**Hand-over: remote control dancing toy robot**

I visited a toy brand that sells boxed electronic toys through supermarkets. It wants a humanoid remote control robot that dances, for children from six. It already has the handset (nine keys, infrared, 38 kHz) and the box. It will take 100,000 robots a year.

What they asked for:

- It glides forward and back at 100 mm/s or more on table tops and hard floors, turns on the spot, and never tips over when it starts or stops.
- It shuffles: the legs step by at least 10 mm, foot against foot, and the arms swing with them. It sings, and lights flash in its face and chest.
- A child can pose each arm at least 45° forward and back, and it stays there.
- Rough play does no damage: pushing it along the floor, holding it while it drives, 50 N pressed on the head or pulled down at a hand, or 15 N at the hand with the arm already at the end of its travel.
- It runs on three AA cells (IEC R6, 4.5 V, up to 14.5 mm across and 50.5 mm long). A parent changes them with a household screwdriver.
- It stands in the box, 250 wide, 95 deep and 260 high inside, beside the handset, which needs 50 mm of the width.
- 450 g at most with cells, for the freight rate.
- EN 71 and EN 62115.
- Works cost of 7 US dollars, without handset and cells.

We would build it in our own toy works: board assembly, ultrasonic welding, spraying and pad printing, a toolroom, injection moulding and hand assembly lines. Firms nearby supply die castings, sewn goods, springs and wire parts, magnets, turned and stamped parts, motors, loudspeakers and packaging.

# The design

## What a child does to it

The box allows a robot 230 mm tall, with its hands about 80 mm out from the middle and 90 mm below the shoulders. That turns the play loads into these:

- 50 N down at a hand: with shoulder bearings 18 mm apart, the inner one takes 50 × (80 − 42) / 18 ≈ 105 N, the outer one 155 N.
- 15 N on an arm at its stop: 15 × 90 mm = 1.35 N m.
- 50 N on the head may all go down one leg.

The design mass is 330 g, or 3.2 N.

## Dancing on wheels

| Question | Chosen | Alternative | Why it loses |
|---|---|---|---|
| Travel | Driven wheels in the heels, rollers under the toes | Walking on servos at hip, knee and ankle | Six servos instead of two plain motors; the price rules it out |
| Leg swing | The feet push free hips | A third motor in the pelvis | Another motor, gear train and driver, for a force that the feet already have |
| Leg | Parallelogram | Stiff leg on one hip pivot | At 15° the sole tilts and lifts one end of the 54 mm wheelbase by 14 mm |
| Reduction | Crown wheel and spur gears | Single-start worm | Module 0.5 on a 5 mm worm has a lead angle of 6°, which locks; a pushed toy would load its teeth |
| Cells | Upright in the back | Across the pelvis | A cell is 50.5 mm long, the pelvis 37 mm wide |

## Drive in shin and foot

A 130-size brushed motor stands upright in each shin. On 4.5 V it gives about 0.7 mN m at 7,000 rpm. Stages of 8:24, 10:28, 10:28 and 10:26 make 61:1, so the 20 mm wheels turn at 115 rpm: 120 mm/s.

| At one foot | Needed | Available |
|---|---|---|
| Start in 0.15 s | 0.33 kg × 0.8 m/s² / 2 = 0.13 N | 0.7 mN m × 61 × 0.5 / 10 mm = 2.1 N from the motor; the tyres' grip, below, is the limit |
| Bring a leg back from 15° | 0.29 N | 1.1 N on the wheels × 0.6 ≈ 0.65 N of grip |

Two thirds of the weight rests on the driven wheels, 1.1 N a foot. The tyres therefore slip before the motor stalls when a child holds the robot without pressing it down. If a wheel jams, the bridge limits the motor to 0.36 A.

The mass centre is an estimated 105 mm high and 18 mm ahead of the drive axles, so the robot tips back at 18/105 = 0.17 g. The controller ramps starts and stops over 0.15 s, which is 0.08 g. A skid under each heel, 0.4 mm above the floor, catches it after about 2°.

## Hips that the feet push

Hip and knee are 26 mm apart, and a link 14 mm behind them keeps the sole parallel to the body. A swing of ±15° moves each foot 26 × sin 15° = 6.7 mm each way, or 13 mm foot against foot. About two thirds of the weight sits above the knees, so a leg at 15° needs 2.2 N / 2 × tan 15° = 0.29 N to come back.

A rocker joins the two hip cranks: one leg goes back as the other goes forward. Without it, both legs could swing the same way and the body would sink. The cranks meet the hip frame at each end of the swing.

Two 4 mm steel rods in a nylon frame carry thighs and links. 50 N on one rod end alone, 20 mm outside the frame, gives 1,000 / 6.3 = 160 MPa. Knocks can double that, so the rods are hardened. The thigh's 10.4 mm stub also bears in the pelvis wall.

## Arms that swing, and slip

A rod runs from each hip crank to a shoulder lever. Both pins sit 9.5 mm from their axes, so the arm swings about as far as the leg, and against it.

Fixed levers would pass a child's 1.35 N m into the rod as about 150 N. So a spring presses the lever on the arm's shaft with 25 N. It slips at 25 N × 0.2 × (4 + 3.5 mm) ≈ 0.04 N m, four times the arm's own moment. At 60° a lug on the arm, 12.2 mm in radius, lands on a ledge in the torso.

## Pieces and processes

| Pieces | Material | Process, and what it asks |
|---|---|---|
| Shells, battery door, feet, soles, ears | ABS | Moulded; walls mostly 1.2 to 1.6 mm, shells split on a plane, drafted |
| Visor, chest lens | Clear PS | Moulded, cemented in |
| Buckle window | PC that passes infrared | Moulded |
| Gears, cranks, rocker, arm rods, links, arm shafts | Acetal | Moulded; long bores parallel only over a short land |
| Gearboxes, hip frame, shoulder levers | PA6 | Moulded; the drive axles run straight in the nylon |
| Wheels and rollers; tyres | PP; TPE | Moulded; tyres stretched on |
| Drive axles, rod pins | Steel C10C | Headed from wire, knurled, nickel plated |
| Hip rods | Steel 23MnB4 | Cut from wire, hardened, nickel plated |
| Contacts | Brass C260 | Stamped, nickel plated |
| Springs | Spring steel | Coiled, nickel plated |
| Three boards | FR4 | Etched, assembled in-house |

At 100,000 a year, moulds pay for every plastic piece. Both legs share one gearbox, foot and sole, and one crank shape fits both hips, which saves tools.

Bought in: motors, capacitors, loudspeaker, receiver, switch, connectors, straight pins, cable ties, door insert, retaining washer and screws.

## Cells, sound and leads

The bay is 45 × 56 mm. Its door hooks in above and closes with a captive M2 screw in a brass insert, so no small screw gets loose. The loudspeaker faces back through 21 holes in the helmet, and the receiver looks forward through the buckle.

Two leads go down each leg, tied to a peg in the thigh, with slack at hip and knee. Four pass the neck. Seven keyed plugs mean that nothing is soldered once the sub-assemblies meet.

## Building and opening it

1. Load each gearbox, press on the wheels, and close it into foot and sole.
2. Build each leg in its outer shin half. Close each arm round its shaft; lever, spring and screw follow in the open.
3. Slide both legs on to the hip frame's rods.
4. Lay arms and hips in the rear torso, pin the rods, plug in the main board, and screw on the front.
5. Close the helmet round the neck. Fit cells and door.

Torso, helmet and arms open with screws from behind.

## Check against the brief

| Target | Verdict |
|---|---|
| 100 mm/s | Met by calculation at 4.5 V: 120 mm/s; to be tested on run-down cells, which will be slower: below about 3.9 V the same load brings it under 100 mm/s; if the test confirms that, the last gear stage must be faster |
| No tipping | To be tested; 0.08 g against 0.17 g, and it depends on the ramp |
| Turning on the spot | To be tested; the feet drive against each other, once the legs have run to their stops; tyre grip against the rollers' sideways drag is to be worked out |
| Step of 10 mm | Met by geometry: 13 mm from stop to stop; whether the feet push that far is to be tested |
| Arms swing; posed 45° and held | Reach met by geometry: ±60° from the torso; swing and slip torque to be tested |
| Song, lights, handset | Speaker, receiver and boards provided; lamps, controller and song aren't in the model yet; loudness and range to be tested |
| Pushed, or held while driving | To be tested; the gears turn back, the tyres slip unless the robot is pressed down; the tooth load for that case has to be calculated |
| 50 N on head or hand | To be tested |
| 15 N on a stopped arm | To be tested; the lug's root should yield from about 20 N |
| Three AA cells, screwdriver | Met: the thickest cells take 44.5 of the bay's 45.2 mm, the longest leave the springs 3.8 mm; one cross-head screw |
| Box | Met: 186 × 82 × 230 mm in 250 × 95 × 260 mm, 64 mm left for the handset's 50 mm |
| 450 g | Met on paper: design mass 330 g; the pieces add up nearer 380 g, to be weighed |
| EN 71, EN 62115 | To be tested |
| 7 dollars | Not costed; parts and assembly time must be priced before tooling; two plain motors, no encoders and shared pieces serve it |

Three weak spots stay open. The arm's lug has little in hand above 15 N, and needs a thicker root. Play in the leg pivots lets the body pitch by about 2°; closer bores must reduce it. Moves are only timed, so a long dance drifts; the buyer has yet to say how far it may.

design.py (build123d, millimetres) builds the pieces and their assembly, and ends with product, the parts list, where each made piece names the folder of its shop programs. Its other words: bodies: what moves as one, the first standing still; joins: how the copies of a body hold; joints: a tree, each at 0 in the pose drawn; holds_by: the pair that keeps a setting, or hand, or load; stops: copies that meet at the end of a range; loops: pins that close a linkage; couples: gears, screws, belts and cables; rolls: how it runs on the floor; cables: drawn only; order: each copy with the way it comes from, and how far; show: about six seconds of the product at work; along: threaded on before the wire is fixed; yearly: how many are made in a year; spec: the ratings, loads, sizes and flows of such a product; turn: leaves its place by turning; drives: what moves each axis. Part 1 of 3:

FILE: design.py
"""Remote-controlled dancing toy robot: a motor in each shin, parallelogram legs, arms swung from the hips.

Half shells are drawn lying on their parting plane: u across, v the height above the floor, w out of the seam.
Each is a skin (what the mould's cavity forms) less a room (what its core forms).
"""
import math
from bisect import bisect
from functools import cache
from itertools import accumulate

from build123d import *


# Skeleton
HEIGHT = 230
FOOT_X, SHIN_X, THIGH_X = 35, 32, 31  # middle of a foot; seams of shin and thigh
KNEE_Z, HIP_Z, SHOULDER_Z, NECK_Z = 75, 101, 159, 178
HIP_SWING = 15  # each way
HIP_Y, LINK_BACK, LINK_DOWN = -4, 14, 3  # hip and knee lie ahead of the leg's middle, the parallel link's pins behind and below them

# Mouldings
WALL, STOUT, RIB, GROOVE_DEEP, GROOVE_WIDE = 1.2, 1.6, 1.2, 0.25, 0.7  # STOUT: walls that carry a joint
DRAFT, RIB_DRAFT, SEAM_DRAFT = 1.2, 0.6, 2
PLAY, SLIP, FINE = 0.3, 0.2, 0.1  # on the diameter: moulded running in moulded; spigots; steel in the legs' greased pivots
LEAD = 0.4  # lead-in chamfers
LAND, LONG_LAND = 3, 7.7  # parallel length of a bore in ABS, and in acetal or nylon; beyond it the bore is drafted open
TOP = 40  # above every shell

# Tapping screws of 2.2 and their bosses
SCREW_D, SCREW_HEAD_D, SCREW_HEAD_H, WASHER_HEAD_D = 2.2, 4.2, 1.8, 7.5
SCREW_SHORT, SCREW_LONG, CRANK_SCREW_L = 6.5, 8, 9.5
PILOT_D, PILOT_DEEP, CLEAR_D = 1.75, 8.5, 2.5
POST_D, WELL_D, BOSS_D = 4.4, 4.8, 7.4
SPIGOT, SEAT = 0.8, 2.6  # a post enters the boss opposite by SPIGOT; the head bears SEAT from the seam
HIP_ROD_D, PIN_D, SHAFT_D = 4, 3, 2
KNURL_GRIP, PIN_GRIP = 0.08, 0.04  # how much smaller a bore is than the knurl, or the plain pin, that is pressed into it

S = "smooth"  # marks a point of an outline that a curve runs through; the others are corners


def both(half):
    """A symmetrical outline from its right half."""
    return (*half, *((-p[0], *p[1:]) for p in half[::-1] if p[0]))


def polar(at, radius, degrees):
    return at[0] + radius * math.cos(math.radians(degrees)), at[1] + radius * math.sin(math.radians(degrees))


# Helmet: rows are (v, half width, (front, rear depth), (front, rear fullness))
SKULL = ((174, 15, (21, 15), (1.8, 2.6)), (180, 18.5, (25.5, 19), (1.75, 2.7)), (187, 20.6, (29, 21.5), (1.7, 2.7)), (197, 21.4, (30, 22.5), (1.7, 2.7)),
         (206, 21.2, (28.5, 22), (1.7, 2.6)), (212, 19.5, (23, 20), (1.7, 2.4)), (216, 16.5, (17, 16), (1.7, 2.3)))
CAP = ((198, 21.5, (33.5, 15), (1.6, 2.2)), (203, 22.2, (32, 20.5), (1.6, 2.2)), (208, 22.8, (29, 28), (1.7, 1.75)), (212.5, 23.2, (26, 33.5), (1.8, 1.55)),
       (216, 21.6, (23, 30.5), (1.85, 1.65)), (220, 18, (19, 24.5), (1.9, 1.8)), (224, 13.5, (13.5, 17.5), (2, 2)), (226.8, 8, (7.5, 9.5), (2, 2)), (228, 2.2, (2, 2.5), (2, 2)))
CAP_EDGE = both(((0, 202.3), (16.6, 206.9), (27, 210.5), (27, 234))), both(((0, 204.5), (14, 205.5, S), (27, 210.5), (27, 234)))
CREST = both(((0, 202.8), (6.8, 204.7), (9.6, 212, S), (12.2, 220, S), (13.8, 226), (14, 233))), both(((6, 211.3), (9.8, 216, S), (12.5, 221, S), (13.8, 226), (14, 233)))
CREST_PANEL = both(((0, 213.2), (4.3, 215.2), (7.8, 221, S), (10.2, 227), (10.5, 234))), both(((4.5, 216.8), (8.2, 221, S), (10.2, 227), (10.5, 234)))
CREST_CHEVRON = ((-8.2, 225), (0, 223), (8.2, 225))
CREST_HIGH = 2
JAW = both(((13.5, NECK_Z + 0.2), (21.5, 184.2), (26, 184.2), (26, 220)))
CHIN = ((174.6, (0, 21.5), (4, 19.5), (6, 15)), (177.2, (0, 26.6), (11, 18.5), (13, 13)), (184, (0, 31.6), (13.4, 20), (16.3, 13)), (192, (0, 32), (13.6, 20.3), (17.6, 13)), (198, (0, 30), (14, 18.5), (18, 12)))
CHIN_EDGE = both(((0, 175), (13.3, 179.6), (20, 184), (20, 197.5), (15, 197), (10.9, 189.5), (0, 185.4)))
CHIN_BACK, CHIN_INSIDE = 17.5, both(((0, 176.5), (12, 180.6), (15.4, 183.4), (14.4, 190.5), (12, 188.2), (0, 183.8)))
VISOR = both(((0, 202), (16.6, 206.7), (14.4, 197.5, S), (10.4, 190), (0, 186)))
VISOR_VEE = 0.3  # slope of its rows of dimples
VISOR_FOOT = 10  # the flat that its corners end on
EAR_Z, EAR_D, EAR_X, POD_D, POD_X = 197, 14, 27.6, 25.5, 25.6
HEAD_SCREWS = ((16.3, 212.3),)
SPEAKER_Z, SPEAKER_SEAT, GRILLE, GRILLE_D = 195.5, 14.5, ((0, 1), (4.6, 8), (9, 12)), 2
HELMET_LINE = ((21.5, 203), (17, 200.4, S), (11.6, 199.6))
NECK_HALF, NECK_DEEP, NECK_FLANGE = 6.5, 5.5, 2
HEAD_BOARD_W, HEAD_BOARD_SCREWS = 11, ((5.5, 212),)
DIMPLE_PITCH, DIMPLE_D, DIMPLE_DEEP, LENS_WALL, LENS_FLANGE = 3.3, 2.6, 0.35, 1.2, 1.3

# Torso
CHEST = ((108, 26.5, (22.5, 19), (2.4, 2.8)), (120, 27.5, (23, 19.5), (2.4, 3)), (127, 27.3, (22.5, 19.5), (2.4, 3)), (133, 29.3, (24, 20), (2.4, 3)),
         (140, 33, (27.5, 20.5), (2.4, 3.2)), (149, 35.2, (29, 21), (2.6, 3.5)), (161, 35.4, (25.3, 21), (3.2, 3.8)), (171, 35, (19.3, 19), (3.8, 4)),
         (178, 33.6, (12, 13.5), (3.8, 4)), (182, 31.5, (7, 8.5), (3.5, 3.5)), (185, 29.6, (3, 4), (3, 3)))
COLLAR = ((128, 33, (29.5,), (2.5,)), (143, 36, (32.6,), (2.5,)), (154, 37, (31.5,), (2.7,)), (163, 37, (27.6,), (3.1,)), (169, 37, (23.6,), (3.5,)),
          (176, 36, (16.8,), (3.7,)), (182, 34, (9.4,), (3.5,)), (186, 32, (4,), (3.3,)))
COLLAR_FOOT = both(((0, 121, S), (16, 125, S), (27, 141, S), (29.6, 165, S), (28.3, 190)))
COLLAR_CROWN = both(((0, 139.3, S), (10, 141.3, S), (17.5, 150, S), (20.3, 166, S), (21, 190)))
COLLAR_HIGH = 34
THROAT = both(((0, 168.4), (4.6, 168.4), (5.6, 165.6), (10.8, 171, S), (14.6, 179), (14.6, 186)))
THROAT_DEEP, THROAT_TAB = 0.7, both(((5.2, 165.2), (4.2, 168.2)))
THROAT_INSIDE = both(((0, 167.2), (8.5, 167.2), (12, 170.3, S), (15.8, 179), (15.8, 188)))
COLLAR_LINE = ((21.4, 181), (21, 170, S), (19.8, 158))
TROUGH = both(((13.7, NECK_Z), (21, 183.4), (27, 182.5), (31, 181.3), (34, 181.3), (34, 195)))
LENS = both(((0, 141.8, S), (8.5, 143.5, S), (14.2, 150, S), (16.2, 158, S), (16.8, 166.3), (14.6, 167.2), (8.5, 164, S), (0, 163, S)))
LENS_FOOT = 20.5
ARMOUR = ((28, 145, 177.8, 12.5, 2.6), (34, 144.3, 180, 15.3, 2.6), (43, 144, 183.5, 18.8, 2.6), (51, 145, 184.3, 19.8, 2.5), (58, 148, 181.8, 18.5, 2.3),
          (64, 151.5, 176.5, 14.8, 2.1), (68, 155, 170, 9, 2), (69.8, 159.5, 164.3, 2.8, 2))
ARMHOLE = ((43, 140), (44.6, 149, S), (47.3, 158.5, S), (53.5, 165.8), (58, 163.3, S), (64, 159.8, S), (75, 158.5), (75, 140))
ARMHOLE_LIP = 12.5
ARMOUR_BAND = ((31, 172.6), (43, 173), (49, 176.2, S), (53, 180.5, S), (56, 188), (64.5, 186), (59.5, 177, S), (55, 172.6, S), (46, 168.8), (44, 170.2), (31, 170))
ARMOUR_BAND_INSIDE = ((47, 173.4), (50.2, 175.3, S), (54.3, 179.9, S), (56.8, 186), (62.8, 185), (58.3, 177.8, S), (54.2, 173.8, S), (47.5, 171))
ARMOUR_RIM = ((56.5, 170.8), (63, 168.3, S), (74, 164.5), (74, 152), (50, 152), (50, 167.7))
ARMOUR_PANEL = ((35.5, 168.2), (43.5, 168.4), (45, 165.5), (42, 160), (35.8, 154.5))
FLASH = ((22.3, 141), (23.5, 143.3), (37, 139), (33, 131.5)), ((22, 142), (22, 146.5), (37, 139), (33, 131.5))
BELLY_PLATE = both(((7.4, 133.2), (10.2, 130.6), (10.2, 126.4), (6.7, 124.8), (6.7, 117)))
BELLY_LINES = ((14, 136), (21, 133.6, S), (31, 131)), ((11.5, 132), (19, 130, S), (29.5, 128.2))
BELLY_TAB = ((13.5, 116), (13.8, 119), (19, 120.6), (20, 124), (21.3, 123.6), (20.6, 118))
BELLY_DOT = 127.5
BELT = ((98, 30.5, (27, 21.5), (2.3, 2.7)), (108, 31.5, (27.6, 22), (2.3, 2.9)), (116, 31.8, (27.3, 22.1), (2.3, 3.1)), (126, 31.6, (26, 21.8), (2.3, 3.1)))
BELT_EDGE = both(((0, 99), (10, 101.2), (29, 111.2), (35, 112), (35, 122.2), (12, 114.6), (0, 113))), both(((0, 101), (10, 103), (29, 111.2), (35, 112), (35, 122.6), (12, 117), (0, 116.5)))
BELT_LINE = ((11.2, 102), (13.6, 114))  # behind, beside the buckle
BELT_UNDER, THIGH_ROOM = 111.6, 14.5
PELVIS = ((84, 10, (3, 3), (3, 3)), (84.6, 13.5, (11, 11), (3, 3)), (87, 17, (17, 17.5), (3.3, 3.5)), (92, 18.2, (21, 20.5), (3.5, 3.8)), (102, 18.3, (23.5, 21.3), (3.5, 3.8)), (117, 18.3, (21, 17.5), (3.5, 3.8)))
BUCKLE = (((83, 6.2, 13, 5, 15), (86, 7, 19, 5.5, 21.5), (95, 9, 24, 6.5, 28.6), (103, 10.4, 26.5, 7.6, 30.6), (114.4, 12.6, 26.8, 6.3, 30.6), (121.7, 10, 22.8, 8, 25)),
          ((83, 6.2, 13, 5, 15), (86, 7.5, 20, 6.3, 21.8), (95, 9, 21.5, 7.5, 23), (103, 10.4, 22.5, 8.6, 23.4), (114.6, 12.6, 22.7, 10.5, 23.4)))
WINDOW = both(((0, 96.8), (3.8, 98.6, S), (5.7, 104, S), (5.2, 110, S), (3.4, 113.4)))
WINDOW_Z, WINDOW_SEAT, WINDOW_TOP = 105, 25, 33.5
BELT_SCREW, PELVIS_SCREW = (27.1, 116.6), (9.5, 90.2)
TORSO_SCREWS = ((30, 168.3), (30, 149.7), (44.5, 177.3), BELT_SCREW, PELVIS_SCREW)
PELVIS_X, TORSO_WALL = 18.3, (WALL, 1.3)  # the rear half carries cells, hips and main board

# Battery bay for three IEC R6 (AA) cells, and its door
CELL_D, CELL_L, CELL_PITCH, CELL_W = 14.3, 50.3, 15, 14.6
BAY_HALF, BAY_LOW, BAY_HIGH, BAY_FLOOR = 22.6, 115.5, 171.3, 7.3
PACK_HALF, PACK_TOP, PACK_BEVEL, BACK = 25.1, 175.8, 2, 23.6
DOOR_T, DOOR_HALF, DOOR_TOP, DOOR_TAB, DOOR_SCREW_Z, HOOK_X, HOOK_WIDE = 1.2, 23.3, 172.9, 4.8, 110.5, 11, 6
HOOK_RELIEF, DOOR_WELL, DOOR_CUP = 0.15, 1.2, 2.4  # under the door's hooks; depths of its screw's head and seat
CONTACT_T, CONTACT_HIGH, CONTACT_END, CONTACT_SLOT, TAG_WIDE, TAG_BENT = 0.3, 11.5, 11, 0.5, 3.2, 3.6
RAIL_HIGH, PIP_D, PIP_HIGH = 1.5, 2.6, 0.9  # a contact's pip lies 0.3 behind its rails, and IEC 60086 gives a cell's plus 1.0 at least
DOOR_THREAD, DOOR_SCREW_L, WAIST_D, WAIST_L, INSERT_D, INSERT_L, RETAINER_D, RETAINER_T = 2, 8, 1.4, 4.8, 3, 4, 4, 0.4  # the door's captive M2 screw

# Hips
HIP, KNEE = (HIP_Y, HIP_Z), (HIP_Y, KNEE_Z)
UPPER_PIN, LOWER_PIN = ((u + LINK_BACK, v - LINK_DOWN) for u, v in (HIP, KNEE))
HIP_ROD_L, AXLE_TUBE_D, ROD_TUBE_D, ROD_TUBE_X = 56, 8, 7, 12.6  # one steel rod is the thighs' axle, the other carries the links
FRAME_T, FRAME_WEB, FRAME_HALF, FRAME_SCREW = 3, 2, 4, (0, 118)
JOURNAL_D, KEY_FLATS, CRANK_IN, CRANK_OUT = 10.4, 8, 8, 12  # the thigh's stub ends in a hexagon
CRANK_R, CRANK_RISE, CRANK_SCREW = 9.5, 30, polar(HIP, 7, -10)
CRANK_PIN, LEVER_PIN = polar(HIP, CRANK_R, CRANK_RISE), polar((0, SHOULDER_Z), -CRANK_R, CRANK_RISE)
ROD_T, ROD_WIDE, EYE_D, ROD_PIN_TIP = 2.4, 3.4, 6, 3.6
BALL_X, BALL_Y, BALL_D, BALL_NECK_D = (CRANK_IN + CRANK_OUT) / 2, HIP_Y - CRANK_R, 5.5, 4.5
ROCKER_T, ROCKER_HUB_D, ROCKER_POST_D = 4, 11, 6

# Shoulders and the rest of the torso's inside
SLEEVE_D, SLEEVE_BORE, SLEEVE_RIB, SLEEVE_STEP, SLEEVE_FLANGE_D = 10.2, 7.2, 23.5, 41.3, 13.6  # the lever's hub turns in one rib, the arm's shaft in the next, behind which its flange lies
SLEEVE_RIB_HALF = 11  # the inner rib reaches past the screws above and below the shaft
ARM_FACE, ARM_WALL, ARM_RIB, ARM_NECK_D, ARM_FLATS, ARM_BOSS_D = 43.5, 2, 55, 11.4, 9.6, 14.6  # two walls of the arm hold the shaft by its flats
LEVER_IN, LEVER_OUT, CLUTCH_X, ARM_SPIGOT_D, ARM_SPRING_L = 20, 22.8, 25.4, 5.6, 7  # at CLUTCH_X the lever's hub meets the shaft's shoulder
ARM_SLIP = 60  # by hand, until the arm's lug meets a ledge of the torso. That angle is from the torso; from the lever it shifts with the hip
LUG_R, LUG_FOOT = ARMHOLE_LIP - PLAY, (49, 9.5)  # the lug stands on top of the arm's ball, and its back slopes to this (u, radius)
LEDGE_W, LEDGE_TOP, LEDGE_UNDER, LEDGE_T = 10, 45.3, 44.4, 3  # the ledges lie level with the shaft; how far out their two faces reach
SWITCH_Z, SWITCH_SEAT = 91, 20
MAIN_BOARD_W, MAIN_BOARD_SCREWS, CHEST_BOARD_W, CHEST_BOARD_SCREWS = 9.6, ((17.2, 126),), 17.5, ((18, 145.5),)

# Arm: rungs are (u0, v0, u1, v1, depth, fullness)
UPPER_ARM = ((50.4, 169.9, 55.6, 169.9, 2.6, 2), (46, 167.8, 60, 167.8, 7, 2), (42.9, 163.8, 63.1, 163.8, 10.1, 2), (41.8, 159, 64, 159, 11.2, 2), (43.8, 151.5, 63.6, 153.5, 10.3, 2),
             (47.3, 143, 65.3, 146.5, 9.3, 2), (49.8, 134, 68.8, 139, 10, 2), (52.5, 122, 72, 128, 12, 2))
FOREARM = ((48.5, 146, 64, 153, 9.5, 2.1), (48.4, 138, 69.5, 144, 12, 2.1), (47.5, 129, 76, 134, 15, 2.2), (47.3, 119, 82.5, 124.5, 17.2, 2.2), (48.8, 108, 88, 115, 18, 2.2), (52, 99, 88.3, 108, 16.8, 2.2))
FOREARM_EDGE = ((44, 139.5), (50, 139.3), (52, 133, S), (59, 128.6, S), (66, 132.5, S), (66.8, 141), (62.8, 149.6), (70, 150), (98, 125), (98, 92), (44, 92))
FOREARM_EDGE_BEHIND = (*FOREARM_EDGE[:2], (53, 136.3, S), (60, 136.2, S), (64.2, 141, S), *FOREARM_EDGE[6:])
ELBOW_PAD = ((50.5, 135.6), (58, 136.8, S), (67, 141.8), (69.5, 132), (59, 125), (49, 131))
FOREARM_PLATE = ((78, 137), (75.6, 131), (76.3, 126), (78.3, 123.2), (73, 122.2), (71.6, 116.2), (74, 113.2), (81.8, 114.6), (82.3, 123), (85, 129))
FOREARM_LINE = ((66, 128.8), (69.5, 125.5, S), (72, 122.6))
FOREARM_LINE_BEHIND = ((52, 134.5), (55.5, 122, S), (58.5, 105.5))
CUFF = ((48.4, 106, 90.3, 116.7, 19.3, 2.2), (49.8, 101.5, 91, 112, 19.5, 2.2), (52, 96.5, 90.3, 106.3, 18.7, 2.2), (56.3, 90.5, 88.3, 98.7, 16.3, 2.2))
CUFF_EDGE = ((45, 101.5), (96, 114.7), (96, 104.2), (47, 91.7))
HAND = ((71.2, 76.3, 67.6, 76.3, 2.8, 2.3), (72, 78.3, 64.6, 78, 6.3, 2.5), (72, 82, 60.5, 82, 9, 2.7), (71.6, 86.5, 58, 88, 11.5, 2.8), (72.3, 89.6, 61.5, 98, 13.5, 2.8), (75, 91, 73, 103.5, 14.3, 2.8),
        (78, 90, 87, 101.5, 14.5, 2.8), (79.5, 87, 92.3, 91, 14.3, 2.8), (79.2, 83, 93, 81.5, 13.6, 2.8), (77, 78, 88.5, 73.3, 12.2, 2.8), (74.6, 74.3, 82, 69.3, 9.8, 2.7),
        (73.7, 72, 78, 68.6, 6.8, 2.5), (73.6, 70.6, 76, 68.6, 2.8, 2.3))
# The hollows of wrist and hand
FOREARM_PLATE_INSIDE = ((74, 121), (73, 116.5), (74.6, 114.7), (80.6, 115.7), (81, 122.2))
ELBOW_PAD_INSIDE = ((52.6, 134.2), (58.4, 135.4, S), (64.4, 138.4), (64.4, 132), (59, 128), (53, 131))
HAND_INSIDE = ((70, 78, 67.2, 78, 2.8, 2.3), (70.4, 79.4, 65.3, 79.4, 5.2, 2.5), (70.4, 82.3, 62.3, 82.6, 7.5, 2.7), (70, 86.7, 59.7, 88, 9.9, 2.8), (71.1, 90.7, 62.7, 97, 11.9, 2.8), (74.8, 92.6, 73.2, 101.5, 12.4, 2.8),
               (79, 91.3, 85.4, 99.4, 12.6, 2.8), (81, 87.5, 90.7, 90.5, 12.7, 2.8), (80.8, 82.8, 91.3, 81.7, 12, 2.8), (78.5, 77.4, 87, 74, 10.6, 2.8), (76.2, 73.6, 81.2, 70.8, 8, 2.7), (75.4, 71.9, 78, 70.3, 2.8, 2.5))
PALM = ((61.5, 100, 84, 106, 11.5, 2.8), (62, 96, 85.2, 101, 11.8, 2.8), (62, 92.8, 87.5, 95.5, 11, 2.8))
KNUCKLE = ((88, 96.2), (87.2, 94.2), (88.6, 92), (97, 89), (97, 94.2))
HAND_LINE = ((74.4, 98.6), (79, 94.6, S), (83.6, 90.8), (88.4, 91.6))
FINGER_LINES = ((78.4, 86.6), (87, 85.4, S), (96, 82.6)), ((72.8, 85.3), (64, 85.3, S), (56, 86))
ARM_SCREWS = ((56.5, 142), (69, 102.5))
ARM_STOP_Z = 148.4  # where the arm meets its armour, a bulkhead backs its wall

# Leg: rows are (v, front, back, (outer, inner depth), (outer, inner fullness))
THIGH = ((78, -10.6, 10.6, (10, 11.4), (2.8, 3.4)), (86, -12.6, 12.4, (10.5, 11.8), (2.8, 3.8)), (94, -14.6, 13.8, (11, 12), (2.7, 4.2)), (100, -14.8, 13.8, (10.8, 12), (2.6, 4.2)),
         (105, -12.4, 11.6, (7.8, 11.8), (2.4, 4)), (108.3, -8, 7.6, (4.8, 9.8), (2.3, 3.4)), (109.8, -3, 3, (2.6, 3), (2.2, 2.6)))
THIGH_LOW = 81.2
TONGUE_R, TONGUE_DEEP = 5, 7
THIGH_WALL, THIGH_LINES = 1.3, (((-18, 87.5), (18, 87.5)), ((-18, 91), (8, 91)))
THIGH_PANEL, THIGH_PANEL_W = ((-18, 91), (-9, 91), (-9, 104), (-18, 104)), 2.3  # sunk into the outer half, from this far beside the seam
THIGH_SCREWS = ((-10, 93.2), (-4.4, 85.6))
TIE_PEG, TIE_PEG_D, TIE_X = (1.2, 91.6), 2.6, 24  # the motor leads are tied to this peg
LINK_X, LINK_T, LINK_WIDE, LINK_HUB_D = 26.6, 3.4, 4.2, 6.8
LINK_NOTCH = ((1.3, 102.9), (1.3, 105.6), (17, 105.6), (17, 90.5), (7, 90.5), (4.9, 93), (4.9, 96), (6.1, 98.5), (6.1, 102.9))  # for the link's hub and the motor leads
SHIN = ((8, -29, 30, (28.3, 21.6), (2.6, 3)), (20, -28.5, 29.3, (28.2, 21.3), (2.6, 3)), (32, -26.5, 27.3, (27.4, 20.7), (2.4, 2.9)), (40, -23.8, 24.6, (25.4, 20.2), (2.3, 2.8)),
        (50, -19.3, 20.8, (20.6, 19.3), (2.3, 2.7)), (60, -16.4, 17.5, (15.3, 17.5), (2.5, 2.7)), (68, -15.2, 15.8, (11, 14.3), (2.9, 2.9)), (74, -15, 15.5, (10.2, 13.3), (3, 3)), (85, -15, 15.3, (10, 13), (3, 3)))
SKIRT = ((-33, 37.5), (-24.5, 34.4), (-20.5, 29, S), (-14.5, 19, S), (-9, 12), (8, 12), (15, 19, S), (21, 28, S), (25, 32), (34, 34))
SHIN_TOP = ((34, 75.6), (15, 75.6), (1, 80.3), (-5.5, 80.5), (-13, 78.3), (-15.4, 81.3), (-33, 81.3))
SKIRT_BAND = ((-33, 43), (-23, 41), (-17, 32, S), (-9.5, 22), (8.5, 22), (17, 31, S), (23, 38), (34, 40), (34, 5), (-33, 5))
SHIN_LINE = ((-22, 58), (-13, 48.5, S), (0, 42, S), (12, 45.5, S), (24, 52))
ANKLE_PLATE = ((-7.5, 14), (-9, 31), (-5.5, 37.5), (5.5, 37.5), (9, 31), (6.5, 14))
SHIN_STUDS = ((63.5, 4.6), (55.5, 5.4), (47, 6.2))
KNEE_DISC_D, KNEE_DISC_W = 11, (11.2, 17.2)
KNEE_GUARD = ((57, -17.6, 3.5), (64, -17.2, 9), (78, -17.4, 7.6), (83, -17.9, 6.8))  # v, front, half width
KNEE_GEM = ((53, -20.6, 2.2), (55, -20.6, 3.9), (62, -20, 4.4), (68, -18.9, 2.3))
SHIN_PLATE = ((32, -28.4, 9.8), (45, -23.6, 8.4), (46.4, -22.4, 7.4))
GUARD_INSIDE, PLATE_INSIDE = ((65, -15.6, 7.1), (79.6, -15.9, 5.7)), ((30, -27.4, 8.3), (44.6, -22.1, 6.8))
GEM_INSIDE = ((55, -19.2, 2.3), (62, -18.6, 2.9), (66, -17.8, 1.8))
SHIN_SCREWS = ((-16.4, 41), (16.4, 41))
SHIN_TOP_SCREW = (-9.4, 67.4)
KNEE_PIN_X, LINK_PIN_X = (20.5, 40.5), (22.4, 38.4)  # the pins' ends

# Foot: rows are (y, half width, height, fullness)
FOOT = ((-47, 4, 2.8, 2.2), (-45.8, 10, 8.5, 2.3), (-42, 16.5, 15.5, 2.4), (-35, 20.6, 23, 2.4), (-25, 22.7, 31, 2.4), (-12, 23, 33.3, 2.5), (5, 23, 33.3, 2.6),
        (18, 22.7, 32, 2.7), (26, 21.3, 28, 2.8), (31, 18, 19.5, 2.8), (33.3, 12.5, 10, 2.6), (34, 6, 2.8, 2.3))
TOE_LINE, TOE_PITCH, TOE_LINES = ((-13, -33.5), (-7, -37, S), (0, -38, S), (7, -37, S), (13, -33.5)), 3.5, 3
FOOT_WINDOW, FOOT_WINDOW_W = ((11, -11), (18, -8), (24, -8), (24, 8), (18, 8), (11, 11)), 16  # under the shin's skirt
FOOT_WALL, SOLE_Z, SOLE_T, SOLE_SEAT = 1.2, 1.5, 1, 2.6
SOLE_SCREWS = ((15, 2), (14, -22))
ROLLER_D, ROLLER_L, ROLLER_Y, IDLER_L = 10, 12, -34, 20
SKID_Y, SKID_WIDE, SKID_GAP = 31, 12, 0.4  # the heel's skid meets the floor when the robot has tipped back by 2 degrees

# Foot drive
MODULE, SHIFT, BACKLASH = 0.5, 0.3, 0.1
MOTOR_TEETH, CROWN_TEETH, PINION_TEETH, CLUSTER_TEETH, OUTPUT_TEETH = 8, 24, 10, 28, 26
WHEEL_D, TYRE_T, WHEEL_WIDE, WHEEL_IN, AXLE_L = 20, 1.5, 5.4, 9.5, 27
CLUSTER_SPAN, OUTPUT_SPAN = MODULE * (PINION_TEETH + CLUSTER_TEETH) / 2, MODULE * (PINION_TEETH + OUTPUT_TEETH) / 2
SECOND_DROP, OUTPUT_DROP = 76, 17  # the train runs back from under the motor, to put the wheels in the heel
CROWN = 0, WHEEL_D / 2 + CLUSTER_SPAN * math.sin(math.radians(SECOND_DROP)) + OUTPUT_SPAN * math.sin(math.radians(OUTPUT_DROP))
SECOND = polar(CROWN, CLUSTER_SPAN, -SECOND_DROP)
THIRD = polar(SECOND, CLUSTER_SPAN, 0)
AXLE = polar(THIRD, OUTPUT_SPAN, -OUTPUT_DROP)
MOTOR_Z, MOTOR_D, MOTOR_FLATS, MOTOR_L, MOTOR_BOSS = 35.8, 20.1, 15.1, 25, 6.1  # 130-size can
CASE_IN, CASE_WALL, CASE_OUT, CASE_SHOULDER, GEAR_SHAFT_L, AXLE_BOSS = 7.65, 1, 9.1, 29.6, 16, 1.5  # CASE_OUT: over its bearing bosses
CASE = ((-7.3, SOLE_Z + SOLE_T), (29.1, SOLE_Z + SOLE_T), (29.1, 14), (15.6, 23.4), (15.6, CASE_SHOULDER), (11.3, CASE_SHOULDER), (11.3, 53), (-11.3, 53), (-11.3, CASE_SHOULDER), (-15.6, CASE_SHOULDER), (-15.6, 14), (-7.3, 7))
CASE_WINDOWS = ((-13, 22.4), (-6, 22.4), (-4, 27), (-4, 31.5), (-9, 31.5), (-9, 27), (-13, 27)), ((-3, 4.6), (15, 4.6), (13, 8.4), (-3, 8.4))
CASE_SCREWS = ((-11.6, 17), (11.6, 25.4))
CASE_SLOT = 0.8  # how much longer than wide the rear ear's hole is
CROWN_X, SECOND_X, THIRD_X, OUTPUT_X = -4, -1.2, 1.5, 4.2  # each gear's back, from the gearbox's seam
GEAR_WIDE, CLUSTER_L, CROWN_DISC, CROWN_HUB, OUTPUT_WIDE, OUTPUT_L, PINION_L, PINION_END = 2.2, 5.7, 1.2, 1.2, 3, 3.2, 4.4, 0.9
CROWN_TOOTH = ((5.7, 0.43, 0.21), (7.1, 0.85, 0.11))  # radius, half thickness at root and tip
PRESSED_D, PINION_BORE, RUNNING_D, STUB_D = SHAFT_D - KNURL_GRIP, 1.96, 2.15, 3.9
GEAR_SEAT_D, GEAR_SEAT_L, GEAR_LEAD = 2.6, 2.2, 0.3  # the axle's knurled collar, on which the output gear stops

# Boards (half width, lowest and highest point), their JST PH sockets (ways, middle of the pins) and solder pads
BOARD_T, PAD_PITCH = 1, 3.6
MAIN_BOARD, CHEST_BOARD, HEAD_BOARD = (20.5, 113.8, 139.5), (21, 142, 158), (9.5, 191, 215.5)
MAIN_SOCKETS = {"left motor": (2, (8.5, 117.6)), "right motor": (2, (-8.5, 117.6)), "supply": (3, (0, 117.6)), "neck": (4, (6, 136.5)), "chest": (6, (-8, 136.5))}
HEAD_SOCKETS = {"speaker": (2, (0, 199.5)), "head": (4, (0, 206))}
SOCKET_PITCH, SOCKET_END, SOCKET_SIDES, SOCKET_HIGH, SOCKET_WALL, SOCKET_FLOOR, PLUG_TOP = 2, 1.95, (-2.8, 1.7), 6, 0.5, 1.2, 8
SOCKET_PIN_D, SOCKET_HOLE_D, SOCKET_TAIL = 0.6, 0.75, 1.4
CHEST_PADS = (-3.6, 145.5)
CHEST_LAMPS, EYE_LAMPS = (2.9, 154.5), (5.5, 196)


# ---------------------------------------------------------------- shapes that the shells are built from

def upright(rows, side=0):
    """Rungs from rows (v, half width, (depth of each half), (fullness of each half))."""
    return tuple((-half, v, half, v, depth[side], full[side]) for v, half, depth, full in rows)


def sideways(rows, side=0):
    """Rungs from rows (v, u0, u1, (depth of each half), (fullness of each half))."""
    return tuple((u0, v, u1, v, depth[side], full[side]) for v, u0, u1, depth, full in rows)


def even(rungs, count):
    """Rungs at even steps, on curves that pass through the given ones and never overshoot them."""
    steps = [math.dist(a[:5], b[:5]) for a, b in zip(rungs, rungs[1:])]
    rates = [[(q - p) / h for p, q in zip(a, b)] for a, b, h in zip(rungs, rungs[1:], steps)]
    slopes = [rates[0], *([2 * p * q / (p + q) if p * q > 0 else 0 for p, q in zip(a, b)] for a, b in zip(rates, rates[1:])), rates[-1]]
    marks, out = [0, *accumulate(steps)], []
    for i in range(count):
        s = i * marks[-1] / (count - 1)
        k = min(bisect(marks, s), len(steps)) - 1
        t, h = (s - marks[k]) / steps[k], steps[k]
        out.append([(1 + 2 * t) * (1 - t) ** 2 * a + t * (1 - t) ** 2 * h * p + t * t * (3 - 2 * t) * b + t * t * (t - 1) * h * q
                    for a, b, p, q in zip(rungs[k], rungs[k + 1], slopes[k], slopes[k + 1])])
    return out


def arch(rung, slope, count=16):
    """Even points on the arch over a rung, and its two end directions. Its sides lean in by slope."""
    u0, v0, u1, v1, high, full = rung
    half = math.hypot(u1 - u0, v1 - v0) / 2
    lean = min(slope * high, 0.5 * half)
    turns = [k * math.pi / 200 for k in range(201)]
    rise = [math.sin(t) ** (2 / full) if 0 < k < 200 else 0 for k, t in enumerate(turns)]
    fine = [(-(half - lean * r) * math.copysign(abs(math.cos(t)) ** (2 / full), math.cos(t)), high * r) for t, r in zip(turns, rise)]
    run = [0, *accumulate(map(math.dist, fine, fine[1:]))]
    middle, along, points = Vector(u0 + u1, v0 + v1) / 2, Vector(u1 - u0, v1 - v0).normalized(), []
    for k in range(count + 1):
        i = min(bisect(run, s := run[-1] * k / count), 200) - 1
        a, w = (p + (q - p) * (s - run[i]) / (run[i + 1] - run[i]) for p, q in zip(fine[i], fine[i + 1]))
        points.append(middle + along * a + Vector(0, 0, w))
    tilt = max(lean / high, 0.8 * (points[1] - points[0]).dot(along) / points[1].Z * (full < 1.9))
    return points, [Vector(along.X * tilt, along.Y * tilt, way).normalized() for way in (1, -1)]


@cache
def hump(rungs, grow=0.0, count=22):
    """A smooth solid on the parting plane, lofted through arches over rungs (u0, v0, u1, v1, height, fullness).
    Fullness 2 is an ellipse, 1.5 pointed, 4 nearly square. grow moves its surface outward."""
    rungs = even(rungs, count)
    near = [(max(i - 1, 0), min(i + 1, count - 1)) for i in range(count)]
    arches = []
    for rung, (i, k) in zip(rungs, near):
        along = Vector(rung[2] - rung[0], rung[3] - rung[1]).normalized()
        rims = [Vector(rungs[k][e] - rungs[i][e], rungs[k][e + 1] - rungs[i][e + 1]).normalized() for e in (0, 2)]
        arches.append(arch(rung, math.tan(math.radians(SEAM_DRAFT)) / max(min(abs(along.cross(r).Z) for r in rims), 0.25)))
    edges, last = [], len(arches[0][0]) - 1
    for n, ((points, ways), (i, k)) in enumerate(zip(arches, near)):
        rounds = [ways[0], *(b - a for a, b in zip(points, points[2:])), ways[1]]
        normals = [r.cross(b - a).normalized() for r, a, b in zip(rounds, arches[i][0], arches[k][0])]
        moved = [p + d * math.copysign(1, normals[last // 2].Z) * grow for p, d in zip(points, normals)]
        moved[0], moved[-1] = (Vector(p.X, p.Y) for p in (moved[0], moved[-1]))
        if n in (0, count - 1):  # the two ends stay flat
            square = (points[-1] - points[0]).cross(Vector(0, 0, 1)).normalized()
            level = sum(p.dot(square) for p in moved) / len(moved)
            moved = [p + square * (level - p.dot(square)) for p in moved]
        ends = ways[0] * (moved[1] - moved[0]).length, ways[1] * (moved[-1] - moved[-2]).length
        edges.append(Edge.make_spline(moved, ends, parameters=list(range(last + 1)), scale=False))
    top = Shell.make_loft([Wire([e]) for e in edges]).faces()[0]
    borders = top.edges().sort_by(lambda e: (e @ 0.5).Z)
    chords = [Edge.make_line(e @ 0, e @ 1) for e in borders[2:]]
    caps = [Face(Wire([e, chord])) for e, chord in zip(borders[2:], chords)]
    return Solid(Shell([top, *caps, Face(Wire([*borders[:2], *chords]))])).fix()


def flipped(outline):
    return tuple((-p[0], *p[1:]) for p in outline)


def rectangle(u0, u1, v0, v1):
    return (u0, v0), (u1, v0), (u1, v1), (u0, v1)


def loop(outline, w, grow=0.0):
    """The closed wire of an outline at height w, moved outward by grow."""
    flat = [Vector(p[0], p[1], w) for p in outline]
    turn = math.copysign(1, sum(a.cross(b).Z for a, b in zip(flat, flat[1:] + flat[:1])))
    out = [(b - a).normalized().cross(Vector(0, 0, turn)) for a, b in zip(flat, flat[1:] + flat[:1])]
    points = [p + (out[k - 1] + out[k]) * (grow / (1 + out[k - 1].dot(out[k]))) for k, p in enumerate(flat)]
    corners, edges = [k for k, p in enumerate(outline) if len(p) == 2], []
    for a, b in zip(corners, corners[1:] + [corners[0] + len(flat)]):
        run = [k % len(flat) for k in range(a, b + 1)]
        marks = [0, *accumulate((flat[j] - flat[i]).length for i, j in zip(run, run[1:]))]
        edges.append(Edge.make_spline([points[k] for k in run], parameters=marks) if b - a > 1 else Edge.make_line(points[run[0]], points[run[1]]))
    return Wire(edges)


def prism(outline, w0=-1.0, w1=TOP, draft=DRAFT, grow=0.0, true=None):
    """An outline drawn out from w0 to w1. It narrows upward by draft, and has its true size at w0 or at true."""
    slope, true = math.tan(math.radians(draft)), max(w0, 0) if true is None else true
    return Solid.make_loft([loop(outline, w, grow - slope * (w - true)) for w in (w0, w1)], ruled=True)


def cone(at, d, w0, w1=TOP, draft=RIB_DRAFT):
    """A round boss or hole, d across at w0, that widens upward by draft."""
    base, top = Plane.XY.offset(w0).shift_origin((*at, w0)), d / 2 + (w1 - w0) * math.tan(math.radians(draft))
    return Solid.make_cone(d / 2, top, w1 - w0, base) if draft else Solid.make_cylinder(d / 2, w1 - w0, base)


def bore(at, d, mouth, floor, tight=False):
    """A blind hole that narrows toward its floor. It is d across at its mouth, or at its floor if tight."""
    deep = abs(floor - mouth)
    taper = deep * math.tan(math.radians(RIB_DRAFT))
    wide = d / 2 + (taper if tight else 0)
    return Solid.make_cone(wide, wide - taper, deep, Plane((*at, mouth), x_dir=(1, 0, 0), z_dir=(0, 0, floor - mouth)))


def lead_in(at, d, mouth, way, size=LEAD):
    """The chamfer at the mouth of a hole that runs from there along way * w."""
    return Solid.make_cone(d / 2 + size, d / 2 - 0.1, size + 0.1, Plane((*at, mouth), x_dir=(1, 0, 0), z_dir=(0, 0, way)))


def bearing(at, d, w0, w1, land=LAND, lead=LEAD):
    """A hole that is parallel for a land from w0, and opens from there to its chamfered mouth at w1."""
    way, rest = math.copysign(1, w1 - w0), abs(w1 - w0) - land
    wide = d + 2 * max(rest, 0) * math.tan(math.radians(RIB_DRAFT))
    opening = [bore(at, d, w1, w0 + way * land, tight=True)] if rest > 0 else []
    return cone(at, d, *sorted((w0, w0 + way * land)), 0), *opening, lead_in(at, wide, w1, -way, lead)


def rib(u0, u1, v0, v1, w0=-1.0):
    """A rib that stands from a shell's wall down to w0."""
    return prism(rectangle(u0, u1, v0, v1), w0, TOP, -RIB_DRAFT)


def cross_hole(v, d, u0, u1, w=0.0):
    """A round seat along u."""
    return Solid.make_cylinder(d / 2, u1 - u0, Plane((u0, v, w), x_dir=(0, 0, -1), z_dir=(1, 0, 0)))


def thrust_rib(u0, u1, v, w0):
    """A level rib whose edge at u0 keeps a crank in, with a lead-in at its tip."""
    bar = rib(u0, u1, v - RIB / 2, v + RIB / 2, w0)
    return bar.chamfer(2 * LEAD, None, [bar.faces().sort_by(Axis.Z)[0].edges().sort_by(Axis.X)[0]])


def fork(v, d, u0, u1, w, mouth=0.0):
    """A slot along u that widens toward its chamfered mouth, and ends in a round seat about w."""
    r, wide = d / 2, d / 2 + (w - mouth) * math.tan(math.radians(RIB_DRAFT))
    with BuildPart() as slot:
        with BuildSketch(Plane.YZ.offset(u0)):
            with BuildLine():
                bank = (r, w), (wide, mouth + LEAD), (wide + LEAD, mouth), (wide + LEAD + 0.1, -1)
                Polyline(*((v + a, b) for a, b in bank), *((v - a, b) for a, b in bank[::-1]))
                ThreePointArc((v - r, w), (v, w + r), (v + r, w))
            make_face()
        extrude(amount=u1 - u0, dir=(1, 0, 0))
    return slot.part


def hexagon(at, flats):
    return tuple(polar(at, flats / math.sqrt(3), 30 + 60 * k) for k in range(6))


def facets(sections):
    """A faceted solid through sections (v, ((u, w), ...)); its two ends lean in."""
    leans = [way * math.tan(math.radians(DRAFT)) for way in (1, *[0] * (len(sections) - 2), -1)]
    return Solid.make_loft([Wire.make_polygon([(u, v + lean * w, w) for u, w in points]) for (v, points), lean in zip(sections, leans)], ruled=True)


def keel(rows, less=0.0):
    """A faceted plate down the middle, from rows (v, half width, height of its sides, half width of its crown, height of that)."""
    ends = [less, less / 2, *[0] * (len(rows) - 3), -less]
    return facets([(v + end, both(((crown - less / 2, top - 1.2 * less), (half - less, side - less / 2), (half - less + 0.03 * side, 0))))
                   for (v, half, side, crown, top), end in zip(rows, ends)])


def panel(rungs, outline, high):
    """A raised panel on a hump."""
    return hump(rungs, high) & prism(outline)


def recess(rungs, outline, deep):
    """What a sunk panel takes out of a hump."""
    return prism(outline, draft=-DRAFT) - hump(rungs, -deep)


def groove(rungs, line, lies=0.0, count=22):
    """What a panel line takes out of a hump, or out of a panel that stands on it by lies."""
    flat = [Vector(*p[:2]) for p in line]
    side = [(flat[min(k + 1, len(flat) - 1)] - flat[max(k - 1, 0)]).normalized().cross(Vector(0, 0, GROOVE_WIDE / 2)) for k in range(len(flat))]
    banks = [[((p + s * way).X, (p + s * way).Y, *given[2:]) for p, s, given in zip(flat, side, line)] for way in (1, -1)]
    return prism((*banks[0], *banks[1][::-1]), draft=-RIB_DRAFT, true=10) - hump(rungs, lies - GROOVE_DEEP, count)


def surface(solid, u, v):
    """Where a solid's top lies over (u, v), and its normal there."""
    return max(solid.find_intersection_points(Axis((u, v, TOP), (0, 0, -1))), key=lambda hit: hit[0].Z)


def dimples(solid, places, d, deep):
    """Balls that sink round dimples into a solid's top."""
    radius = (d * d / 4 + deep * deep) / (2 * deep)
    hits = [surface(solid, *at) for at in places]
    return [Solid.make_sphere(radius, Plane(p + n * (radius - deep), x_dir=n, z_dir=n.cross(Vector(0, 1, 0)))) for p, n in hits]


def pair(solid):
    return [solid, solid.mirror(Plane.YZ)]


def pairs(*places):
    return [(side * u, v) for u, v in places for side in (1, -1)]


def join(*solids):
    add(list(solids), clean=False)


def cut(*solids):
    add(list(solids), clean=False, mode=Mode.SUBTRACT)


def keep(solid):
    add(solid, clean=False, mode=Mode.INTERSECT)


def screw_wells(places, seat=SEAT, draft=0.0):
    """In the skin of the half that the screws enter: wells for their heads, and clearance holes."""
    cut(*(cone(at, WELL_D, seat) for at in places))
    cut(*(cone(at, CLEAR_D, -1, seat + 1, draft) for at in places))


def screw_bosses(places, socket=SPIGOT):
    """In that half's room: bosses round the wells, with sockets for the posts."""
    cut(*(cone(at, BOSS_D, -1) - cone(at, POST_D + SLIP, -2, socket, 0) if socket else cone(at, BOSS_D, -1) for at in places))


def screw_spigots(places):
    """In the skin of the half that the screws bite in: the posts' tips, which locate the halves."""
    join(*(cone(at, POST_D, -SPIGOT, 0, 0) for at in places))


def screw_posts(places, tip=-SPIGOT, deep=PILOT_DEEP):
    """In a room: posts with pilot holes."""
    cut(*(cone(at, POST_D, tip if tip > 0 else 0) for at in places))
    join(*(bore(at, PILOT_D, tip - 0.5, tip + deep) for at in places))


def hollowed(skin, room, mirrored=False):
    with BuildPart() as shell:
        join(skin)
        cut(room)
        if mirrored:
            mirror(about=Plane.YZ, mode=Mode.REPLACE)
    return shell.part


FRONT, REAR = 0, 1
OUTER, INNER = 0, 1


# ---------------------------------------------------------------- helmet

def turned_about_u(profile, v, angle=180):
    """The upper half of a body of revolution along u, or a sector of it, from points (u, radius)."""
    return Solid.revolve(Face(loop(tuple((p[0], v + p[1], *p[2:]) for p in profile), 0)), angle, Axis((0, v, 0), (1, 0, 0)))


def chin(less=0.0):
    return facets([(v + less * (v < NECK_Z), both([(max(u - less / 3, 0), w - less * 1.3) for u, w in (*points, (points[-1][0] + 0.6, less * 1.3))])) for v, *points in CHIN])


@cache
def helmet_skin(side):
    skull, cap, r = upright(SKULL, side), upright(CAP, side), POD_D / 2
    with BuildPart() as skin:
        join(hump(skull) & prism(JAW))
        join(hump(cap) & prism(CAP_EDGE[side]))
        with BuildPart(mode=Mode.PRIVATE) as crest:
            join(panel(cap, CREST[side], CREST_HIGH))
            cut(prism(CREST_PANEL[side], draft=-DRAFT) - hump(cap, CREST_HIGH - 0.5))
            if side == FRONT:
                cut(groove(cap, CREST_CHEVRON, CREST_HIGH - 0.5))
        join(crest.part)
        ear_pod = turned_about_u(((14, 0), (POD_X + 0.5, 0), (POD_X - 0.2, r - 4), (POD_X - 1.3, r - 1.5, S), (POD_X - 4, r), (14, r)), EAR_Z)
        join(*pair(ear_pod))
        if side == FRONT:
            join(chin() & prism(CHIN_EDGE))
            cut(prism(VISOR, draft=-DRAFT, true=20))
            screw_spigots(pairs(*HEAD_SCREWS))
        else:
            holes = [(radius * math.sin(math.tau * k / count), SPEAKER_Z + radius * math.cos(math.tau * k / count)) for radius, count in GRILLE for k in range(count)]
            cut(*(cone(at, GRILLE_D - 0.1, SPEAKER_SEAT + 1) for at in holes))
            cut(groove(skull, ((0, NECK_Z + 1.5), (0, SPEAKER_Z - 11))), *pair(groove(skull, HELMET_LINE) - ear_pod))
            screw_wells(pairs(*HEAD_SCREWS))
    return skin.part


@cache
def helmet_room(side):
    skull, cap, r = upright(SKULL, side), upright(CAP, side), POD_D / 2 - WALL
    with BuildPart() as room:
        join(hump(skull, -WALL) & prism(JAW, grow=-STOUT))
        join(hump(cap, -WALL) & prism(CAP_EDGE[side], grow=-STOUT))
        join(hump(cap, CREST_HIGH - 0.5 - WALL) & prism(CREST[side], grow=-STOUT - 0.6))
        join(*pair(turned_about_u(((13, 0), (POD_X - WALL + 0.4, 0), (POD_X - WALL - 0.3, r - 3), (POD_X - 2.4, r - 1.1), (POD_X - 4.3, r), (13, r)), EAR_Z)))
        cut(*pair(rib(POD_X - 4.8, POD_X - 3.5, EAR_Z - 3, EAR_Z + 3)))  # backs the ear's brim
        join(*pair(cross_hole(EAR_Z, EAR_D + SLIP, POD_X - 3, POD_X + 3)))
        join(prism(rectangle(-NECK_HALF, NECK_HALF, NECK_Z - 1, NECK_Z + 3), -1, NECK_DEEP + 0.1, grow=0.1))
        if side == FRONT:
            join(prism(rectangle(-11, 11, NECK_Z - 8, JAW[0][1] + 0.05), -1, CHIN_BACK, RIB_DRAFT))  # room for the collar behind the chin
            floor = prism(rectangle(-20, 20, JAW[0][1] + 0.15, JAW[0][1] + STOUT - 0.1), draft=-RIB_DRAFT)
            join(*((chin(WALL) & prism(CHIN_INSIDE)) - floor).solids())  # the chin is cored above and below the helmet's floor
            screw_posts(pairs(*HEAD_SCREWS), deep=13)
            screw_posts(pairs(*HEAD_BOARD_SCREWS), HEAD_BOARD_W, 13)
        else:
            cut(cone((0, SPEAKER_Z), 29.2, SPEAKER_SEAT, draft=DRAFT) - cone((0, SPEAKER_Z), 26.5, SPEAKER_SEAT - 1, draft=-DRAFT))  # the speaker's seat, and three pegs round its rim
            cut(*(cone((15.2 * math.sin(math.radians(a)), SPEAKER_Z + 15.2 * math.cos(math.radians(a))), 2.1, SPEAKER_SEAT - 2.5, draft=DRAFT) for a in (0, 110, 250)))
            screw_bosses(pairs(*HEAD_SCREWS))
    return room.part


def make_helmet_front():
    return hollowed(helmet_skin(FRONT), helmet_room(FRONT))


def make_helmet_rear():
    return hollowed(helmet_skin(REAR), helmet_room(REAR))


def inside(outline, u, v, margin):
    face = Face(loop(outline, 0))
    return face.is_inside((u, v, 0)) and face.outer_wire().distance_to((u, v, 0)) > margin


def lens_skin(rungs, outline, foot, proud, vee=0.0):
    """A dimpled pane that fills a window, on a flange that lies against the shell's inside."""
    low = min(p[1] for p in outline)
    grid = [((i + 0.5) * DIMPLE_PITCH, low + (k + 0.8 + vee * abs(i + 0.5)) * DIMPLE_PITCH) for i in range(-5, 5) for k in range(8)]
    with BuildPart() as skin:
        join(hump(rungs, proud) & prism(outline, foot, grow=-0.2, true=20))
        cut(*dimples(hump(rungs, proud), [at for at in grid if inside(outline, *at, DIMPLE_D / 2 + 0.45)], DIMPLE_D, DIMPLE_DEEP))
        join(hump(rungs, -WALL) & prism(outline, foot, grow=LENS_FLANGE, true=20))
    return skin.part


def lens_room(rungs, outline, proud):
    with BuildPart() as room:
        join(hump(rungs, -WALL - LENS_WALL))
        join(hump(rungs, proud - LENS_WALL - DIMPLE_DEEP) & prism(outline, grow=-0.3 - LENS_WALL, true=20))
    return room.part


@cache
def visor_skin():
    return lens_skin(upright(SKULL), VISOR, VISOR_FOOT, -0.2, VISOR_VEE)


def visor_room():
    return lens_room(upright(SKULL), VISOR, -0.2)


def make_visor():
    return hollowed(visor_skin(), visor_room())


def make_ear():
    r, high, rise = EAR_D / 2, EAR_X - POD_X + 3.4, 1.5
    dome = (r * r + rise * rise) / (2 * rise)
    with BuildPart() as ear:
        with BuildSketch(Plane.XZ):
            with BuildLine():
                inner, outer = (CenterArc((0, high - dome), radius, 90, -math.degrees(math.asin(reach / radius))) for radius, reach in ((dome - 1.4, r - 1.3), (dome, r - 0.05)))
                Polyline(inner @ 1, (r - 1.2, 0), (r + 1.2, 0), (r + 1.2, 1.2), (r, 1.2), outer @ 1)
                Line(outer @ 0, inner @ 0)
            make_face()
        revolve(axis=Axis.Z)
    return ear.part


# ---------------------------------------------------------------- torso

ARMOUR_RUNGS = tuple((u, low, u, high, depth, full) for u, low, high, depth, full in ARMOUR)
INSERT_TOP = BACK - DOOR_WELL - WAIST_L - 0.2  # the insert is set from inside, against a shoulder

CONTACT_PLACES = ((BAY_HIGH, -1, CELL_PITCH / 2, CELL_PITCH + CONTACT_END), (BAY_HIGH, -1, -CELL_PITCH, CONTACT_END),
                  (BAY_LOW, 1, -CELL_PITCH / 2, CELL_PITCH + CONTACT_END), (BAY_LOW, 1, CELL_PITCH, CONTACT_END))  # wall, way into the bay, x, width
DOOR = both(((0, DOOR_SCREW_Z - DOOR_TAB, S), (DOOR_TAB * 0.7, DOOR_SCREW_Z - DOOR_TAB * 0.7, S), (DOOR_TAB, DOOR_SCREW_Z), (DOOR_TAB, BAY_LOW - 0.4), (DOOR_HALF, BAY_LOW - 0.4), (DOOR_HALF, DOOR_TOP)))


def collar(less=0.0):
    """The bevelled yoke round the chest lens."""
    return hump(upright(COLLAR), -less) & Solid.make_loft([loop(COLLAR_FOOT, -1, -less), loop(COLLAR_CROWN, COLLAR_HIGH, -less)], ruled=True)


def pack(less=0.0):
    """The box on the back that holds the cells."""
    rims = [both(((half, BAY_LOW - STOUT - drop), (half, PACK_TOP + drop - 2), (half - 2, PACK_TOP + drop))) for half, drop in ((PACK_HALF + PACK_BEVEL, 0.3), (PACK_HALF, 0))]
    return Solid.make_loft([loop(rim, w, -less) for rim, w in zip(rims, (0, BACK - less))], ruled=True)


@cache
def armour():
    with BuildPart() as shoulder:
        join(hump(ARMOUR_RUNGS))
        join(panel(ARMOUR_RUNGS, ARMOUR_BAND, 1.2), panel(ARMOUR_RUNGS, ARMOUR_RIM, 0.6), panel(ARMOUR_RUNGS, ARMOUR_PANEL, 0.6))
        cut(prism(ARMHOLE, draft=-DRAFT))
    return shoulder.part


@cache
def armour_room():
    with BuildPart() as room:
        join(hump(ARMOUR_RUNGS, -WALL))
        join(hump(ARMOUR_RUNGS, 1.2 - WALL) & prism(ARMOUR_BAND_INSIDE))
        cut(prism(ARMHOLE, ARMHOLE_LIP, draft=-2 * DRAFT, grow=2 * STOUT))  # a stout lip, for a forced arm leans on it
    return room.part


def neck(less=0.0):
    return prism(rectangle(-NECK_HALF + less, NECK_HALF - less, NECK_Z - 2 - less, NECK_Z + 3.4 + less), 0, NECK_DEEP - less)


@cache
def torso_skin(side):
    chest, belt = upright(CHEST, side), upright(BELT, side)
    with BuildPart() as skin:
        join(hump(chest) & prism(rectangle(-40, 40, BELT_UNDER + 3, 190)))
        if side == FRONT:
            cut(*(groove(chest, way(line)) for line in BELLY_LINES for way in (tuple, flipped)))
            join(panel(chest, BELLY_PLATE, 1), *pair(panel(chest, BELLY_TAB, 0.6)))
            cut(*dimples(hump(chest, 1), [(0, BELLY_DOT)], 1.6, 0.5))
            join(collar())
            cut(recess(upright(COLLAR), THROAT, THROAT_DEEP), *pair(groove(upright(COLLAR), COLLAR_LINE)))
            join(panel(upright(COLLAR), THROAT_TAB, 0.6))
        join(*pair(panel(chest, FLASH[side], 0.8)))
        join(*pair(armour()))
        join(hump(belt) & prism(BELT_EDGE[side]))
        if side == REAR:
            cut(*pair(groove(belt, BELT_LINE)))
        join(hump(upright(PELVIS, side)))
        join(keel(BUCKLE[side]))
        cut(prism(TROUGH, draft=-DRAFT))
        if side == FRONT:
            cut(prism(LENS, draft=-DRAFT, true=20), prism(WINDOW, WINDOW_SEAT - 1, draft=-DRAFT))
            screw_spigots(pairs(*TORSO_SCREWS))
        else:
            join(pack())
            cut(prism(DOOR, BACK - DOOR_T, draft=-DRAFT, grow=0.15))
            cut(battery_bay())
            screw = 0, DOOR_SCREW_Z
            cut(cone(screw, BOSS_D + 2 * SLIP, BACK - DOOR_CUP, draft=DRAFT), cone(screw, RETAINER_D + PLAY, BACK - DOOR_CUP - RETAINER_T - 0.1), cone(screw, DOOR_THREAD + SLIP, INSERT_TOP, draft=0))
            join(*(bore(at, POST_D, 0, BOARD_T - MAIN_BOARD_W) for at in pairs(*MAIN_BOARD_SCREWS)))
            cut(prism(rectangle(-2.5, 2.5, SWITCH_Z - 1.25, SWITCH_Z + 1.25), SWITCH_SEAT - 1, draft=-DRAFT))
            screw_wells(pairs(*TORSO_SCREWS))
        join(neck())
        join(prism(rectangle(-NECK_HALF - NECK_FLANGE, NECK_HALF + NECK_FLANGE, NECK_Z + STOUT + 0.55, NECK_Z + 3.6), 0, NECK_DEEP + NECK_FLANGE))
    return skin.part


def battery_bay():
    """Three cradles between low walls, slots for the contacts, and holes for their tags."""
    with BuildPart() as bay:
        join(prism(rectangle(-BAY_HALF, BAY_HALF, BAY_LOW, BAY_HIGH), BAY_FLOOR, BACK + 1, -RIB_DRAFT))
        cut(*pair(prism(rectangle(CELL_PITCH / 2 - 0.7, CELL_PITCH / 2 + 0.7, BAY_LOW + 12, BAY_HIGH - 12), BAY_FLOOR - 1, CELL_W - 3.4)))
        join(prism(rectangle(-BAY_HALF + 1, BAY_HALF - 1, BAY_HIGH - 1, DOOR_TOP + 0.1), BACK - DOOR_T - 2.2, BACK + 1, 0))  # the door's hooks pass here
        for wall, way, x, wide in CONTACT_PLACES:
            for end in (1, -1):
                edge = -x + end * (wide + SLIP) / 2
                rail = ((edge - end, wall + way * CONTACT_SLOT), (edge, wall + way * CONTACT_SLOT), (edge, wall - way), (edge + end * 2.6, wall - way), (edge + end * 2.6, wall + way * RAIL_HIGH), (edge - end, wall + way * RAIL_HIGH))
                cut(prism(rail, BAY_FLOOR - 1, BAY_FLOOR + 2.9, 0))
            join(prism(rectangle(-x - TAG_WIDE / 2 - SLIP, -x + TAG_WIDE / 2 + SLIP, wall, wall + way * 1.2), BAY_FLOOR - 2, BAY_FLOOR, 0))
    return bay.part
